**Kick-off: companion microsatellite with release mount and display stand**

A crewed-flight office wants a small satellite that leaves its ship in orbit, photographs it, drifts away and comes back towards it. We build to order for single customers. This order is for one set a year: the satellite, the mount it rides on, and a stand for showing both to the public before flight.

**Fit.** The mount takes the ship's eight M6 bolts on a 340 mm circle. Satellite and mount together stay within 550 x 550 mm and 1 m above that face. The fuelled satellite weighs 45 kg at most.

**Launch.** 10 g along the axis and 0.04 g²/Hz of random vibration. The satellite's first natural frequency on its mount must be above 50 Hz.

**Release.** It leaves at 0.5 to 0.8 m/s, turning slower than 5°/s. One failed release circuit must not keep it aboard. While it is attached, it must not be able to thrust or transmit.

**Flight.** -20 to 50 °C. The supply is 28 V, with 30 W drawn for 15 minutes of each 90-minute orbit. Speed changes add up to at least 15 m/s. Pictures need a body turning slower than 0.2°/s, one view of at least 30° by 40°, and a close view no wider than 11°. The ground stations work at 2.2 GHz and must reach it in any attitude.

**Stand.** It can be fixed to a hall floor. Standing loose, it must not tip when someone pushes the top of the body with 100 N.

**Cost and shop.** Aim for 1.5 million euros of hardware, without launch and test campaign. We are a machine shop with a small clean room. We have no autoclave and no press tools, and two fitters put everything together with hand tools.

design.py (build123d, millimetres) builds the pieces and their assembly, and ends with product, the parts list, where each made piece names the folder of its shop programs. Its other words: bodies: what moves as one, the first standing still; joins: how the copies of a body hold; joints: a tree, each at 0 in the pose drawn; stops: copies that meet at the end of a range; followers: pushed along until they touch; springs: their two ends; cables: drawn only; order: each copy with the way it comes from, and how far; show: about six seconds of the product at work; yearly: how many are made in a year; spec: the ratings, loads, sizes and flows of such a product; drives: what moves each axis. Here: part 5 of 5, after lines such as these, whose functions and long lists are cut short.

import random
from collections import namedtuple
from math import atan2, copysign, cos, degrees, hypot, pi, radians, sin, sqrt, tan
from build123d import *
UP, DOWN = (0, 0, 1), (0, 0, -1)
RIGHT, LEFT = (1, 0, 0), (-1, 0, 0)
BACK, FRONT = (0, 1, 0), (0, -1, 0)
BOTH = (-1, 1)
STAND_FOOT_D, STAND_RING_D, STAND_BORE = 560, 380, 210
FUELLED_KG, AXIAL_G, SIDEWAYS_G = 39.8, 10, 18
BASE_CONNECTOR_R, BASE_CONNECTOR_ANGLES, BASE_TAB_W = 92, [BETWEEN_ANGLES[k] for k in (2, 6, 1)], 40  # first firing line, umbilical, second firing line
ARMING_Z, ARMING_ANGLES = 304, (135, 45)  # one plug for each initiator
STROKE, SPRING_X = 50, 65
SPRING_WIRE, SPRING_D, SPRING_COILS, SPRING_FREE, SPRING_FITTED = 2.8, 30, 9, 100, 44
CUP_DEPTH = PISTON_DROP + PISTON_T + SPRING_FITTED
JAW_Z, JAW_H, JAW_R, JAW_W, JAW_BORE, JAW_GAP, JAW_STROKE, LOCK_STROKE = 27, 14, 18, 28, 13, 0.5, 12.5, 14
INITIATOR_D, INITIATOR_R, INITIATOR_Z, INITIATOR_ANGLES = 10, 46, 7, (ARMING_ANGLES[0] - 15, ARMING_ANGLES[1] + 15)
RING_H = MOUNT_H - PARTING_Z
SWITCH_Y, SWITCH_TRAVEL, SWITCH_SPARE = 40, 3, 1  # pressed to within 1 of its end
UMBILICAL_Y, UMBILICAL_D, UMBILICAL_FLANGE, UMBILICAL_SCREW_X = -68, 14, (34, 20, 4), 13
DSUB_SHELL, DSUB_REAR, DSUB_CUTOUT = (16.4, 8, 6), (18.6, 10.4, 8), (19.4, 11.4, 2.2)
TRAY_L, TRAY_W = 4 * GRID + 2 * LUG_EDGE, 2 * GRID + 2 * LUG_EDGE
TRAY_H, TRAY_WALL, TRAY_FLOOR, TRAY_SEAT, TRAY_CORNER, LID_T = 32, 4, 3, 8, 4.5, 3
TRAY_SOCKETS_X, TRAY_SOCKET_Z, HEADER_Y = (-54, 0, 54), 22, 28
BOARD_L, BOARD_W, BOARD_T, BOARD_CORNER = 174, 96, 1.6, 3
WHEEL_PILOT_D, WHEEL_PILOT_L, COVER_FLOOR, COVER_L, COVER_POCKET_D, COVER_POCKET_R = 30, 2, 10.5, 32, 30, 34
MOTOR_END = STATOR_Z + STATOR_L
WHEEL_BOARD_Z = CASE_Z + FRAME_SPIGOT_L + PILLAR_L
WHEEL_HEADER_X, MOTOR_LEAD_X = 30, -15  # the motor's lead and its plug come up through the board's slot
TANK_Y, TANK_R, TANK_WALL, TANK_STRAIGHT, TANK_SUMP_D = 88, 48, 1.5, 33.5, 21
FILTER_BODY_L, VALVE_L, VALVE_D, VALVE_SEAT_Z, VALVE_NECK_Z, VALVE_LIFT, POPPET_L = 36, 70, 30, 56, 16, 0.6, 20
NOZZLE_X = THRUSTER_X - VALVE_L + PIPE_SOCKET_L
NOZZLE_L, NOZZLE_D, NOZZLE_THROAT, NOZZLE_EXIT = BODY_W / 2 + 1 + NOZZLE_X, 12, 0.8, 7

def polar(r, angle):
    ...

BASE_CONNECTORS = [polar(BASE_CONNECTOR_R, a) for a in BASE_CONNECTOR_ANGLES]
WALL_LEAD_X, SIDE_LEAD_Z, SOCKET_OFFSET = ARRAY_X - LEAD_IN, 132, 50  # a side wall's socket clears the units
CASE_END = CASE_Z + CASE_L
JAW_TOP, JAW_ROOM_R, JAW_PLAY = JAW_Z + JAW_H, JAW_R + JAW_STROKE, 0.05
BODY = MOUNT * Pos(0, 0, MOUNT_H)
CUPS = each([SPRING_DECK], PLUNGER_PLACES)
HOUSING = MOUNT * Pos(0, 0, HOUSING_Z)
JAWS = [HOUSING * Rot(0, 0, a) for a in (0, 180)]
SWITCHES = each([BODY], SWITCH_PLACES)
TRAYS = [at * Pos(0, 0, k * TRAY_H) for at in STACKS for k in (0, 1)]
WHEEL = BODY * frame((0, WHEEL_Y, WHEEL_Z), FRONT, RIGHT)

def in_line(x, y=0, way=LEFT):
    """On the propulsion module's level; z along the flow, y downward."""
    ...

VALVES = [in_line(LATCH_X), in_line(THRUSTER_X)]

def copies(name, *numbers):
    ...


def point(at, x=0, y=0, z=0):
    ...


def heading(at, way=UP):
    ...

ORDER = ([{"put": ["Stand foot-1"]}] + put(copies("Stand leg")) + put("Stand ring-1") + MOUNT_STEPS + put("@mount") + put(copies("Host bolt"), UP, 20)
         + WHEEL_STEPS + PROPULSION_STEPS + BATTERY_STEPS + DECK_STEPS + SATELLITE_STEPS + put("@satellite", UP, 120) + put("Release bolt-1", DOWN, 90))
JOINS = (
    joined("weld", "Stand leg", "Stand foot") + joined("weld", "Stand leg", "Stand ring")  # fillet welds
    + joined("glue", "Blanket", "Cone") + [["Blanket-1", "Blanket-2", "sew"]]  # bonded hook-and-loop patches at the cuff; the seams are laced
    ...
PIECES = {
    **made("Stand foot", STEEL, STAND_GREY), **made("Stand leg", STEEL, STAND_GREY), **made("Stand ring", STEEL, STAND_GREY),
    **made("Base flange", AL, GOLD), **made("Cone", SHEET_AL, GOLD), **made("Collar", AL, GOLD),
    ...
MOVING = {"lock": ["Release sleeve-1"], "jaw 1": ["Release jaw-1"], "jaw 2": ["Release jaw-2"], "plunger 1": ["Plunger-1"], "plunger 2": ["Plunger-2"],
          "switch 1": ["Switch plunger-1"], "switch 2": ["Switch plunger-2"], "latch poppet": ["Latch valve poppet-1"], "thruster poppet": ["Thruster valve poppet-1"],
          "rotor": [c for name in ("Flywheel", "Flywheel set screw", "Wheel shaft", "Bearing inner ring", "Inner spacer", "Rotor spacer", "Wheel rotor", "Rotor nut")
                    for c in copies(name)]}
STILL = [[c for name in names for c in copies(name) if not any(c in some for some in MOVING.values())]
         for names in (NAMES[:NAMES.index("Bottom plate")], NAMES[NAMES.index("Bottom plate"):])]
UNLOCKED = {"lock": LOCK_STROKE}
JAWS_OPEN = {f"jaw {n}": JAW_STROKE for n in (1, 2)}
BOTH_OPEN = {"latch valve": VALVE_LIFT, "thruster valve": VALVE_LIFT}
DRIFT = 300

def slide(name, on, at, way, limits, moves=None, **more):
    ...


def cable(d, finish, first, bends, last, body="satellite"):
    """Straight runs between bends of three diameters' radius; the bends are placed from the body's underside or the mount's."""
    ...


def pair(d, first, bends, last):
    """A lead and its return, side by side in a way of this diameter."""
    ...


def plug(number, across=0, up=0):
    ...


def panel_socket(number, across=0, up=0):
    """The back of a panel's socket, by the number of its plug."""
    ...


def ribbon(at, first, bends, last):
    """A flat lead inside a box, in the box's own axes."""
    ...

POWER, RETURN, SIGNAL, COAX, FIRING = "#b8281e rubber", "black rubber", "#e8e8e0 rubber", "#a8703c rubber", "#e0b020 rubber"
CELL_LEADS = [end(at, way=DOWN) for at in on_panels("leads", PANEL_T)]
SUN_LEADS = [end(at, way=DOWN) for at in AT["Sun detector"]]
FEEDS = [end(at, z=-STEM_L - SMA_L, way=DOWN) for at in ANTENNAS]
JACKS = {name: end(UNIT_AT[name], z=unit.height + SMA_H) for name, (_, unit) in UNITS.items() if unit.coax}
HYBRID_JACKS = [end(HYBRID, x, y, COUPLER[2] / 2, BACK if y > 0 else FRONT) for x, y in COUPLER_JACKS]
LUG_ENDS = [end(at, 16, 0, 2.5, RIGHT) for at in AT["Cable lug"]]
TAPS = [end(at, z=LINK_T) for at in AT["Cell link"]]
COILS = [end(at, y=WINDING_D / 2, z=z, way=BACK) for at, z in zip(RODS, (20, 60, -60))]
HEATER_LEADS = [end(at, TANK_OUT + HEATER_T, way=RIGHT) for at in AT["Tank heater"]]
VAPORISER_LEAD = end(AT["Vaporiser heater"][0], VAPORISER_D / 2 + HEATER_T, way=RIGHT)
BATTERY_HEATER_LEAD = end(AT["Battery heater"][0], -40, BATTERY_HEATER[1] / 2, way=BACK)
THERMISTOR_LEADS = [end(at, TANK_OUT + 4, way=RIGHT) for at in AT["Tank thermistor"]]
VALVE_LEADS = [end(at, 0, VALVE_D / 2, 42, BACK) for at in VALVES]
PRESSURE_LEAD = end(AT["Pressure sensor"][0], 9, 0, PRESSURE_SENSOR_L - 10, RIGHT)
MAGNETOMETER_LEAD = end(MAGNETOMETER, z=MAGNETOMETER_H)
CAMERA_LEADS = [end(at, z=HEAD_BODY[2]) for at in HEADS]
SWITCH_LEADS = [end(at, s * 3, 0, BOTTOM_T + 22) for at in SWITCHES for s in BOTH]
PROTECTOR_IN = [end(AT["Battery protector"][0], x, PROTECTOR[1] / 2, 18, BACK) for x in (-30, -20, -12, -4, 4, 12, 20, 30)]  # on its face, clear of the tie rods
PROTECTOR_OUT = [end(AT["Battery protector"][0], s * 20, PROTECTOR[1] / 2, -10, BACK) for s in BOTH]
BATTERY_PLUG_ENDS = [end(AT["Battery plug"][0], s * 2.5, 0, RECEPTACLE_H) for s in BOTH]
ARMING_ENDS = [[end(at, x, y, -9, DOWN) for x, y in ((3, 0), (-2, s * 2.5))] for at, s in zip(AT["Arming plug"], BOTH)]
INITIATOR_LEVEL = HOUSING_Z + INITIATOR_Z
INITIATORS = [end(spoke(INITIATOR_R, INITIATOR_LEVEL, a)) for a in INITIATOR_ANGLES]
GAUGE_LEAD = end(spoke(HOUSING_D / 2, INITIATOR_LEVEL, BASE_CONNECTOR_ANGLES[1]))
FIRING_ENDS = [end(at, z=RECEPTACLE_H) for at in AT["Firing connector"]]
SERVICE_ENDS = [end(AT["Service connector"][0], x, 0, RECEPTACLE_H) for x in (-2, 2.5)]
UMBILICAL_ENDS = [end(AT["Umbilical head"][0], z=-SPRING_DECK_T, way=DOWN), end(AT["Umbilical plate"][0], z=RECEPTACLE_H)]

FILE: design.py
# Rails
#   Cells: five faces, 34 V, 1.2 A each at most, by the panels' sockets 20 and 22 to 25 to plug 1 of the charge board (a shunt and a blocking diode each).
#   Battery: 7 cells, 25.9 V, 12 Ah, through its protector (10 A; cuts off at low voltage) and the battery plug to plug 2, fuse 7 A. Below 5 C a switch
#     on the charge board stops the charge, and the pack still gives current. Its heater, 0.54 A, has a fuse of 1.5 A on plug 2.
#   Bus: 28 V unregulated (28.9 at most), 5.5 A peak, from plug 3 to plug 4 of the distribution board.
#   Main: off on the mount, where only the charge board draws 6 mA. Both separation switches in series (plug 4), or the umbilical's wake line, turn it on.
#     It feeds the wheel (fuse 5 A, plug 5 to 13), the actuator board (3 A, plug 6 to 10), the cameras (1 A, switched, plug 5 to 15) and the 5 V converter.
#   Free: behind Main, turned on by the separation switches alone. It feeds the transponder (1 A, plug 6 to 17), the image transmitter (1 A, switched,
#     plug 5 to 14) and both valves (2 A, plug 6 to 10).
#   5 V, 3 A, plug 6 to plug 7; fused on to plug 8 (0.5 A), and through a switch each to navigation receiver and rate sensor (2 A, plug 9).
#   Umbilical: charge (28.9 V, 1.5 A, through a diode), wake line and CAN, from the service connector over the sprung contacts to plug 5.
#   Preload: the four wires of the hold-down's strain gauge end at the service connector.
#   Firing: 28 V, 5 A for 10 ms to each initiator, from the ship through a firing connector and an arming plug of its own; without its plug it can't fire.
# Energy: the cells give 21 W over an orbit. Transponder 6, boards 2.5, wheel 2.5, receiver 2.4, heaters 2, rods 1 and sensors 0.7 make 17 W. Pictures
#   (cameras and rate sensor, 13 W) or the downlink (12 W) bring it to 30 W, for 15 minutes an orbit: 19 W in the mean.
# Motors and actuators
#   Wheel motor, 1 A, 2 A peak, and its three Hall sensors: wheel driver board, by the stator's own lead; commands by CAN. The low sides of its 2.5 A
#     three-phase bridge share a 0.1 ohm shunt, whose comparator opens the bridge at 2.06 A for the rest of each period; the controller reads it too.
#   Torque rods, 0.15 A each: three bridges of the actuator board, plug 11, two of them by socket 21. Tank heaters, 0.11 A each: two switches, plug 11.
#   Latch valve, 0.5 A: the fourth bridge, plug 12. Thruster valve, 0.3 A: a switch with a diode, plug 12. Vaporiser, 0.54 A: a switch, plug 12.
# Sensors and radios
#   Sun sensors (I2C, by sockets 21 to 23) and magnetometer (analogue): processor board, plug 8. Navigation receiver and rate sensor (RS-485): plug 9.
#   Pressure sensor and tank thermistors: actuator board, plug 12. Camera heads: camera electronics, plug 16.
#   Pictures go to the transmitter on their own RS-422 clock and data pairs, plug 15 to plug 14.
#   The coupler joins transponder and transmitter to the S-band antennas on top and underneath, so that one is in view in any attitude.
CABLES = [
    *[cable(4, FIRING, FIRING_ENDS[k], [(*BASE_CONNECTORS[2 * k], 60), (s * 54, 54, 200), (s * 54, 54, ARMING_Z - 3)], ARMING_ENDS[k][0], "mount")
      for k, s in enumerate(BOTH)],
    *[cable(2.5, FIRING, ARMING_ENDS[k][1], [(s * 44, 47.5, ARMING_Z + 2), (s * 44, 47.5, 250), (*polar(64, INITIATOR_ANGLES[k]), INITIATOR_LEVEL)], INITIATORS[k], "mount")
      for k, s in enumerate(BOTH)],
    cable(4, SIGNAL, SERVICE_ENDS[0], [(BASE_CONNECTORS[1][0] - 2, BASE_CONNECTORS[1][1], 60), (0, UMBILICAL_Y, 200)], UMBILICAL_ENDS[0], "mount"),
    cable(2.5, SIGNAL, SERVICE_ENDS[1], [(BASE_CONNECTORS[1][0] + 2.5, BASE_CONNECTORS[1][1], 60), (*polar(60, BASE_CONNECTOR_ANGLES[1]), INITIATOR_LEVEL)], GAUGE_LEAD, "mount"),
    *[ribbon(at, (x, HEADER_Y, TRAY_SEAT + BOARD_T), [(x, HEADER_Y, TRAY_SOCKET_Z)], (x, TRAY_W / 2 - DSUB_REAR[2], TRAY_SOCKET_Z, FRONT))
      for at in TRAYS for x in TRAY_SOCKETS_X],
    ribbon(WHEEL, (WHEEL_HEADER_X, 0, WHEEL_BOARD_Z + BOARD_T), [(x, 0, CASE_END - 13) for x in (WHEEL_HEADER_X, 0)], (0, 0, CASE_END - DSUB_REAR[2], DOWN)),
    ribbon(WHEEL, (MOTOR_LEAD_X, 0, MOTOR_END), [(x, 0, CASE_END - 12) for x in (MOTOR_LEAD_X, -WHEEL_HEADER_X)], (-WHEEL_HEADER_X, 0, WHEEL_BOARD_Z + BOARD_T)),  # motor
    cable(3, POWER, LUG_ENDS[0], [(-66, -196, 135.5), (-96, -196, 135.5), (-96, -86, 135.5), (-30, -86, 135.5), (-30, -86, 107)], PROTECTOR_IN[0]),  # battery minus
    cable(3, POWER, LUG_ENDS[1], [(66, -86, 135.5), (30, -86, 135.5), (30, -86, 107)], PROTECTOR_IN[7]),  # battery plus
    cable(1.2, SIGNAL, TAPS[0], [(-55, -122, 145), (-20, -91, 145), (-20, -91, 107)], PROTECTOR_IN[1]),  # balancing taps
    cable(1.2, SIGNAL, TAPS[1], [(-33, -166, 147), (-12, -91, 147), (-12, -91, 107)], PROTECTOR_IN[2]),
    cable(1.2, SIGNAL, TAPS[2], [(-11, -122, 145), (-4, -91, 145), (-4, -91, 107)], PROTECTOR_IN[3]),
    cable(1.2, SIGNAL, TAPS[3], [(11, -166, 147), (4, -91, 147), (4, -91, 107)], PROTECTOR_IN[4]),
    cable(1.2, SIGNAL, TAPS[4], [(33, -122, 145), (12, -91, 145), (12, -91, 107)], PROTECTOR_IN[5]),
    cable(1.2, SIGNAL, TAPS[5], [(55, -166, 147), (20, -91, 147), (20, -91, 107)], PROTECTOR_IN[6]),
    cable(5, POWER, plug(3), [(-42, -6, 52), (-42, -6, 84), (-42, 99, 84)], plug(4, -0.5)),  # bus
    cable(4, RETURN, PROTECTOR_OUT[0], [(-20, 42, 79), (-20, 42, 52)], plug(2, -1)),  # battery return and thermistor
    cable(3, POWER, PROTECTOR_OUT[1], [(20, -84, 79), (20, -84, 101), (-170.5, -84, 101), (-170.5, 168, 101)], BATTERY_PLUG_ENDS[0]),
    cable(3, POWER, BATTERY_PLUG_ENDS[1], [(-165.5, 168, 71), (-54, 168, 71), (-54, 168, 52), (-54, 54, 52)], plug(2, 1)),
    *pair(2.5, BATTERY_HEATER_LEAD, [(-40, -96, 50), (-40, -96, 38), (-40, 48, 38), (-57, 48, 38), (-57, 48, 49)], plug(2, 0, -1)),
    cable(2, POWER, SWITCH_LEADS[0], [(-3, -40, 81), (-3, 108, 81)], plug(4, 1, -1)),
    cable(2, POWER, SWITCH_LEADS[1], [(3, -40, 66), (3, 40, 66)], SWITCH_LEADS[3]),
    cable(2, POWER, SWITCH_LEADS[2], [(-3, 40, 59), (-3, 54, 59), (-21, 54, 59), (-21, 54, 87), (-21, 108, 87)], plug(4, 1, 1)),
    cable(3, SIGNAL, UMBILICAL_ENDS[1], [(0, -68, 59), (-54, -68, 59), (-54, 45, 59), (-54, 45, 81)], plug(5, -0.5, -1)),
    cable(4, POWER, plug(5, -0.5, 1), [(-48, 45, 87), (-48, 18, 87), (-48, 18, 62), (6, 18, 62), (6, -69, 62)], plug(14, -0.5)),  # image transmitter
    cable(4, POWER, plug(5, 0.5, -1), [(-48, 51, 81), (-48, 51, 35), (-48, 99, 35), (-48, 99, 62)], plug(15, -0.5)),  # camera electronics
    cable(4, POWER, plug(5, 0.5, 1), [(-51, 51, 87), (-51, 51, 162), (-51, -57, 162), (-111, -57, 162), (-111, -57, 350), (0, -57, 350)], plug(13)),  # wheel
    cable(3, SIGNAL, plug(15, 0.5), [(66, 93, 62), (66, 93, 41), (66, -75, 41), (66, -75, 62)], plug(14, 0.5)),  # pictures
    cable(4, POWER, plug(6, -1), [(-51, -12, 84), (-51, -63, 84), (-111, -63, 84), (-111, -63, 308), (-144, -63, 308)], plug(17)),  # transponder
    cable(4, POWER, plug(6), [(-45, -6, 84), (-45, -78, 84), (-111, -78, 84), (-111, -78, 298), (-81, -78, 298), (-81, -51, 298), (-54, -51, 298)], plug(7)),  # processor
    cable(4, POWER, plug(6, 1), [(-51, 0, 84), (-51, 0, 156), (-51, -69, 156), (-111, -69, 156), (-111, -69, 282), (-54, -69, 282), (-54, -42, 282), (-54, -42, 330)], plug(10)),  # actuator board
    cable(4, SIGNAL, plug(9, 0.5), [(51, -15, 298), (51, -15, 333), (168, -15, 333), (168, -15, 308)], plug(18)),  # navigation receiver
    cable(4, SIGNAL, plug(9, -0.5), [(57, -51, 298), (57, -51, 333), (144, -51, 333), (144, -51, 308)], plug(19)),  # rate sensor
    cable(3.5, SIGNAL, CAMERA_LEADS[0], [(-24, 168, 113), (-24, 93, 113), (-24, 93, 88)], plug(16, 0.5)),
    cable(3.5, SIGNAL, CAMERA_LEADS[1], [(24, 168, 113), (24, 99, 113), (24, 99, 88)], plug(16, -0.5)),
    cable(3.5, COAX, FEEDS[0], [(-195, -190, 390), (168, -190, 390), (168, -96, 390)], JACKS["Navigation receiver"]),
    cable(3.5, COAX, FEEDS[1], [(195, -190, 396), (133, -190, 396), (133, -190, 421)], HYBRID_JACKS[1]),
    cable(3.5, COAX, FEEDS[2], [(195, -190, 258), (132, -190, 258), (132, -90, 258), (132, -90, 288), (132, -147, 288), (155, -147, 288), (155, -147, 421)], HYBRID_JACKS[3]),
    cable(3.5, COAX, HYBRID_JACKS[0], [(133, 15, 421), (-144, 15, 421), (-144, 15, 399), (-144, 72, 399)], JACKS["Transponder"]),
    cable(3.5, COAX, HYBRID_JACKS[2], [(155, -72, 421), (155, -72, 354), (132, -72, 354), (132, -72, 195), (168, -72, 195)], JACKS["Image transmitter"]),
    *pair(2.5, CELL_LEADS[0], [(-166, -174, 367), (-36, -174, 367), (-36, -186, 367)], panel_socket(20, 0, 1)),  # each panel's own leads
    *pair(2.5, CELL_LEADS[1], [(166, -192, 367)], panel_socket(20, 0, -1)),
    cable(2.5, SIGNAL, SUN_LEADS[0], [(81, -189, 165), (81, -189, 183), (-33, -189, 183), (-33, -189, 159)], panel_socket(21, -1)),
    *pair(2, COILS[0], [(20, -171, 228), (-36, -171, 228), (-36, -171, 165), (-36, -189, 165)], panel_socket(21, 0)),
    *pair(2, COILS[1], [(-142, -174, 200), (-126, -174, 200), (-126, -174, 171), (-36, -174, 171), (-36, -189, 171)], panel_socket(21, 1)),
    *pair(2.5, CELL_LEADS[2], [(-41, 80, 424), (-41, 96, 424), (-88, 96, 424)], panel_socket(22, -0.5)),
    cable(2.5, SIGNAL, SUN_LEADS[1], [(0, 80, 424), (0, 99, 424), (-94, 99, 424)], panel_socket(22, 0.5)),
    *pair(2.5, CELL_LEADS[3], [(-41, 189, 350), (-41, 189, 339), (-69, 189, 339), (-69, 189, 353)], panel_socket(23, -0.5)),
    cable(2.5, SIGNAL, SUN_LEADS[2], [(0, 189, 350), (0, 189, 330), (-72, 189, 330), (-72, 189, 347)], panel_socket(23, 0.5)),
    *pair(2.5, CELL_LEADS[4], [(-199, -41, SIDE_LEAD_Z)], panel_socket(24)),
    *pair(2.5, CELL_LEADS[5], [(199, 41, SIDE_LEAD_Z)], panel_socket(25)),
    *pair(2.5, plug(20), [(-114, -189, 367), (-114, -189, 291), (-114, -66, 291), (-114, -66, 65), (-87, -66, 65), (-87, 96, 65), (-57, 96, 65), (-57, 96, 55)], plug(1, -1, 1)),  # cells
    *pair(2.5, plug(22, -0.5), [(-88, 48, 424), (-88, 48, 369), (-117, 48, 369), (-117, -57, 369), (-117, -57, 35), (-57, -57, 35), (-57, 102, 35), (-57, 102, 55)], plug(1, 0, 1)),
    *pair(2.5, plug(23, -0.5), [(-123, 189, 353), (-123, 189, 369), (-123, -54, 369), (-123, -54, 101), (-123, 117, 101), (-57, 117, 101), (-57, 117, 55), (-57, 108, 55)], plug(1, 1, 1)),
    *pair(2.5, plug(24), [(-199, 63, SIDE_LEAD_Z), (-199, 63, 107), (-57, 63, 107), (-57, 63, 49), (-57, 96, 49)], plug(1, -1, -1)),
    *pair(2.5, plug(25), [(199, -42, SIDE_LEAD_Z), (135, -42, SIDE_LEAD_Z), (135, -42, 38), (69, -42, 38), (69, 108, 38), (-57, 108, 38), (-57, 108, 49)], plug(1, 1, -1)),
    cable(2.5, SIGNAL, plug(21, -1), [(-111, -189, 159), (-111, -87, 159), (-111, -87, 279), (6, -87, 279), (6, -54, 279), (6, -54, 295)], plug(8, -1, -1)),  # sun sensors
    cable(2.5, SIGNAL, plug(22, 0.5), [(-94, 33, 424), (-39, 33, 424), (-39, 33, 301), (6, 33, 301)], plug(8, -1, 1)),
    cable(2.5, SIGNAL, plug(23, 0.5), [(-126, 189, 347), (-126, 189, 327), (-63, 189, 327), (-63, 30, 327), (-6, 30, 327), (-6, 30, 301)], plug(8, 1, 1)),
    cable(2.5, SIGNAL, MAGNETOMETER_LEAD, [(-144, 120, 372), (-81, 120, 372), (-81, 120, 295), (-81, 36, 295), (-6, 36, 295)], plug(8, 1, -1)),
    *pair(2, plug(21), [(-111, -189, 165), (-111, -90, 165), (-111, -90, 348), (6, -90, 348), (6, -57, 348), (6, -57, 333)], plug(11, -1, 1)),  # torque rods
    *pair(2, plug(21, 1), [(-114, -189, 171), (-114, -189, 222), (-114, -84, 222), (-114, -84, 285), (0, -84, 285), (0, -54, 285), (0, -54, 333)], plug(11, 0, 1)),
    *pair(2, COILS[2], [(168, -60, 234), (135, -60, 234), (135, -60, 324), (-6, -60, 324), (-6, -51, 324), (-6, -51, 333)], plug(11, 1, 1)),
    *pair(2, HEATER_LEADS[0], [(-18, -88, 147), (-18, -78, 147), (111, -78, 147), (111, -78, 309), (6, -78, 309), (6, -54, 309), (6, -54, 327)], plug(11, -1, -1)),
    *pair(2, HEATER_LEADS[1], [(-18, 88, 147), (-18, -72, 147), (-114, -72, 147), (-114, -72, 285), (-12, -72, 285), (-12, -72, 327), (-12, -57, 327), (0, -57, 327)], plug(11, 0, -1)),
    *pair(2, VALVE_LEADS[0], [(39, 0, 180), (114, 0, 180), (114, -57, 180), (114, -57, 333), (60, -57, 333)], plug(12, -1, 1)),
    *pair(2, VALVE_LEADS[1], [(-162, 0, 180), (-162, -54, 180), (-162, -54, 333), (-162, -45, 333), (54, -45, 333)], plug(12, 0, 1)),
    cable(2, SIGNAL, PRESSURE_LEAD, [(168, 0, 149), (168, -57, 149), (135, -57, 149), (135, -57, 348), (48, -57, 348), (48, -57, 333)], plug(12, 1, 1)),
    *pair(2, THERMISTOR_LEADS[0], [(18, -88, 141), (18, -75, 141), (111, -75, 141), (111, -75, 327), (111, -57, 327), (60, -57, 327)], plug(12, -1, -1)),
    *pair(2, THERMISTOR_LEADS[1], [(18, 88, 141), (18, 36, 141), (18, 36, 252), (18, -54, 252), (111, -54, 252), (111, -54, 288), (45, -54, 288), (45, -54, 327), (54, -54, 327)], plug(12, 0, -1)),
    *pair(2.5, VAPORISER_LEAD, [(-53, 0, 177), (111, 0, 177), (111, -57, 177), (111, -57, 306), (48, -57, 306), (48, -57, 327)], plug(12, 1, -1)),
]

product = {
    "name": "BX-1 companion microsatellite on its release mount",
    "yearly": 1,
    "pieces": PIECES,
    "bodies": {"mount": STILL[0], "satellite": STILL[1], **MOVING},
    "joins": JOINS,

    "joints": [
        slide("lock", "mount", HOUSING * Pos(0, 0, JAW_Z), DOWN, [0, LOCK_STROKE]),
        *[slide(f"jaw {k + 1}", "mount", at * Pos(0, 0, JAW_TOP), BACK, [0, JAW_STROKE]) for k, at in enumerate(JAWS)],
        slide("release", "mount", BODY * Pos(0, 0, -RING_H), UP, [0, DRIFT], "satellite", comes_out=True, after={**UNLOCKED, **JAWS_OPEN},
              holds_by=["Release jaw-1", "Release bolt-1"]),  # both jaws hold it, and once clear it flies free in all six ways
        *[slide(f"plunger {k + 1}", "mount", at, UP, [0, STROKE]) for k, at in enumerate(CUPS)],
        *[slide(f"switch {k + 1}", "satellite", at, DOWN, [-SWITCH_SPARE, SWITCH_TRAVEL - SWITCH_SPARE]) for k, at in enumerate(SWITCHES)],
        {"name": "wheel", "type": "hinge", "on": "satellite", "moves": "rotor", "at": point(WHEEL, z=COVER_L), "axis": heading(WHEEL)},
        slide("latch valve", "satellite", VALVES[0] * Pos(0, 0, VALVE_SEAT_Z), DOWN, [0, VALVE_LIFT], "latch poppet"),
        slide("thruster valve", "satellite", VALVES[1] * Pos(0, 0, VALVE_SEAT_Z), DOWN, [0, VALVE_LIFT], "thruster poppet")],
    "stops": [{"joint": "release", "at": 0, "between": ["Separation ring-1", "Collar-1"]},
              *[{"joint": f"plunger {n}", "at": STROKE, "between": [f"Plunger-{n}", f"Plunger bush-{n}"]} for n in (1, 2)]],
    "followers": [*[{"joint": f"jaw {n}", "between": [f"Release jaw-{n}", "Release sleeve-1"], "toward": 1} for n in (1, 2)],
                  *[{"joint": f"plunger {n}", "between": [f"Plunger-{n}", "Bottom plate-1"], "toward": 1} for n in (1, 2)],
                  *[{"joint": f"switch {n}", "between": [f"Switch plunger-{n}", f"Switch striker-{n}"], "toward": 1} for n in (1, 2)]],
    "springs": [{"copy": f"Release spring-{k + 1}", "from": ["mount", point(at, z=-CUP_DEPTH)], "to": [f"plunger {k + 1}", point(at, z=SPRING_FITTED - CUP_DEPTH)]}
                for k, at in enumerate(CUPS)],
    "drives": [{"joint": "wheel", "by": ["Wheel stator-1", "Wheel rotor-1"], "rated": 0.02, "peak": 0.04, "speed": 36000},
               {"joint": "lock", "by": ["Release housing-1", "Release sleeve-1"], "rated": 20000, "peak": 20000, "speed": 2000},
               *[{"joint": name.lower(), "by": [f"{name}-1", f"{name} poppet-1"], "rated": 15, "peak": 20, "speed": 60} for name in ("Latch valve", "Thruster valve")]],
    "cables": CABLES,
    "order": ORDER,
    "show": [{"move": {"wheel": 720}, "seconds": 1, "steady": True},
             {"move": {**UNLOCKED, "wheel": 1080}, "seconds": 0.5, "steady": True},
             {"move": {"release": STROKE, "wheel": 1800}, "seconds": 1, "steady": True},
             {"move": {"release": DRIFT, "wheel": 3240}, "seconds": 2, "steady": True},
             {"move": {"latch valve": VALVE_LIFT, "wheel": 3600}, "seconds": 0.5, "steady": True},
             {"move": {"thruster valve": VALVE_LIFT, "wheel": 3960}, "seconds": 0.5, "steady": True},
             {"move": {"thruster valve": 0, "wheel": 4320}, "seconds": 0.5, "steady": True}],
    "spec": {
        "grams": round(1000 * (FUELLED_KG + 8 + 19.5)),  # the fuelled satellite; mount and stand are estimates
        "size": [STAND_FOOT_D, STAND_FOOT_D, None], "volts": 28, "watts": 30, "celsius": [-20, 50], "g2_per_hz": 0.04, "rpm": 6000,
        "hot": {**dict.fromkeys(copies("Tank heater"), 40), "Vaporiser heater-1": 55, "Battery heater-1": 30},
        "loads": [{"on": "Bottom plate-1", "newtons": round(g * 9.81 * FUELLED_KG), "way": list(way)} for g, way in ((AXIAL_G, DOWN), (SIDEWAYS_G, RIGHT))]  # launch
                 + [{"in": tank, "bar": 24} for tank in copies("Tank blind half")],
        "flows": [{"of": "ammonia", "bar": 24, "in": point(in_line(0, TANK_Y)), "out": point(in_line(NOZZLE_X), z=NOZZLE_L - 1),
                   "open": BOTH_OPEN, "shut": {**BOTH_OPEN, valve: 0}, "bore": 0.5} for valve in BOTH_OPEN]},  # either valve alone shuts the line
}
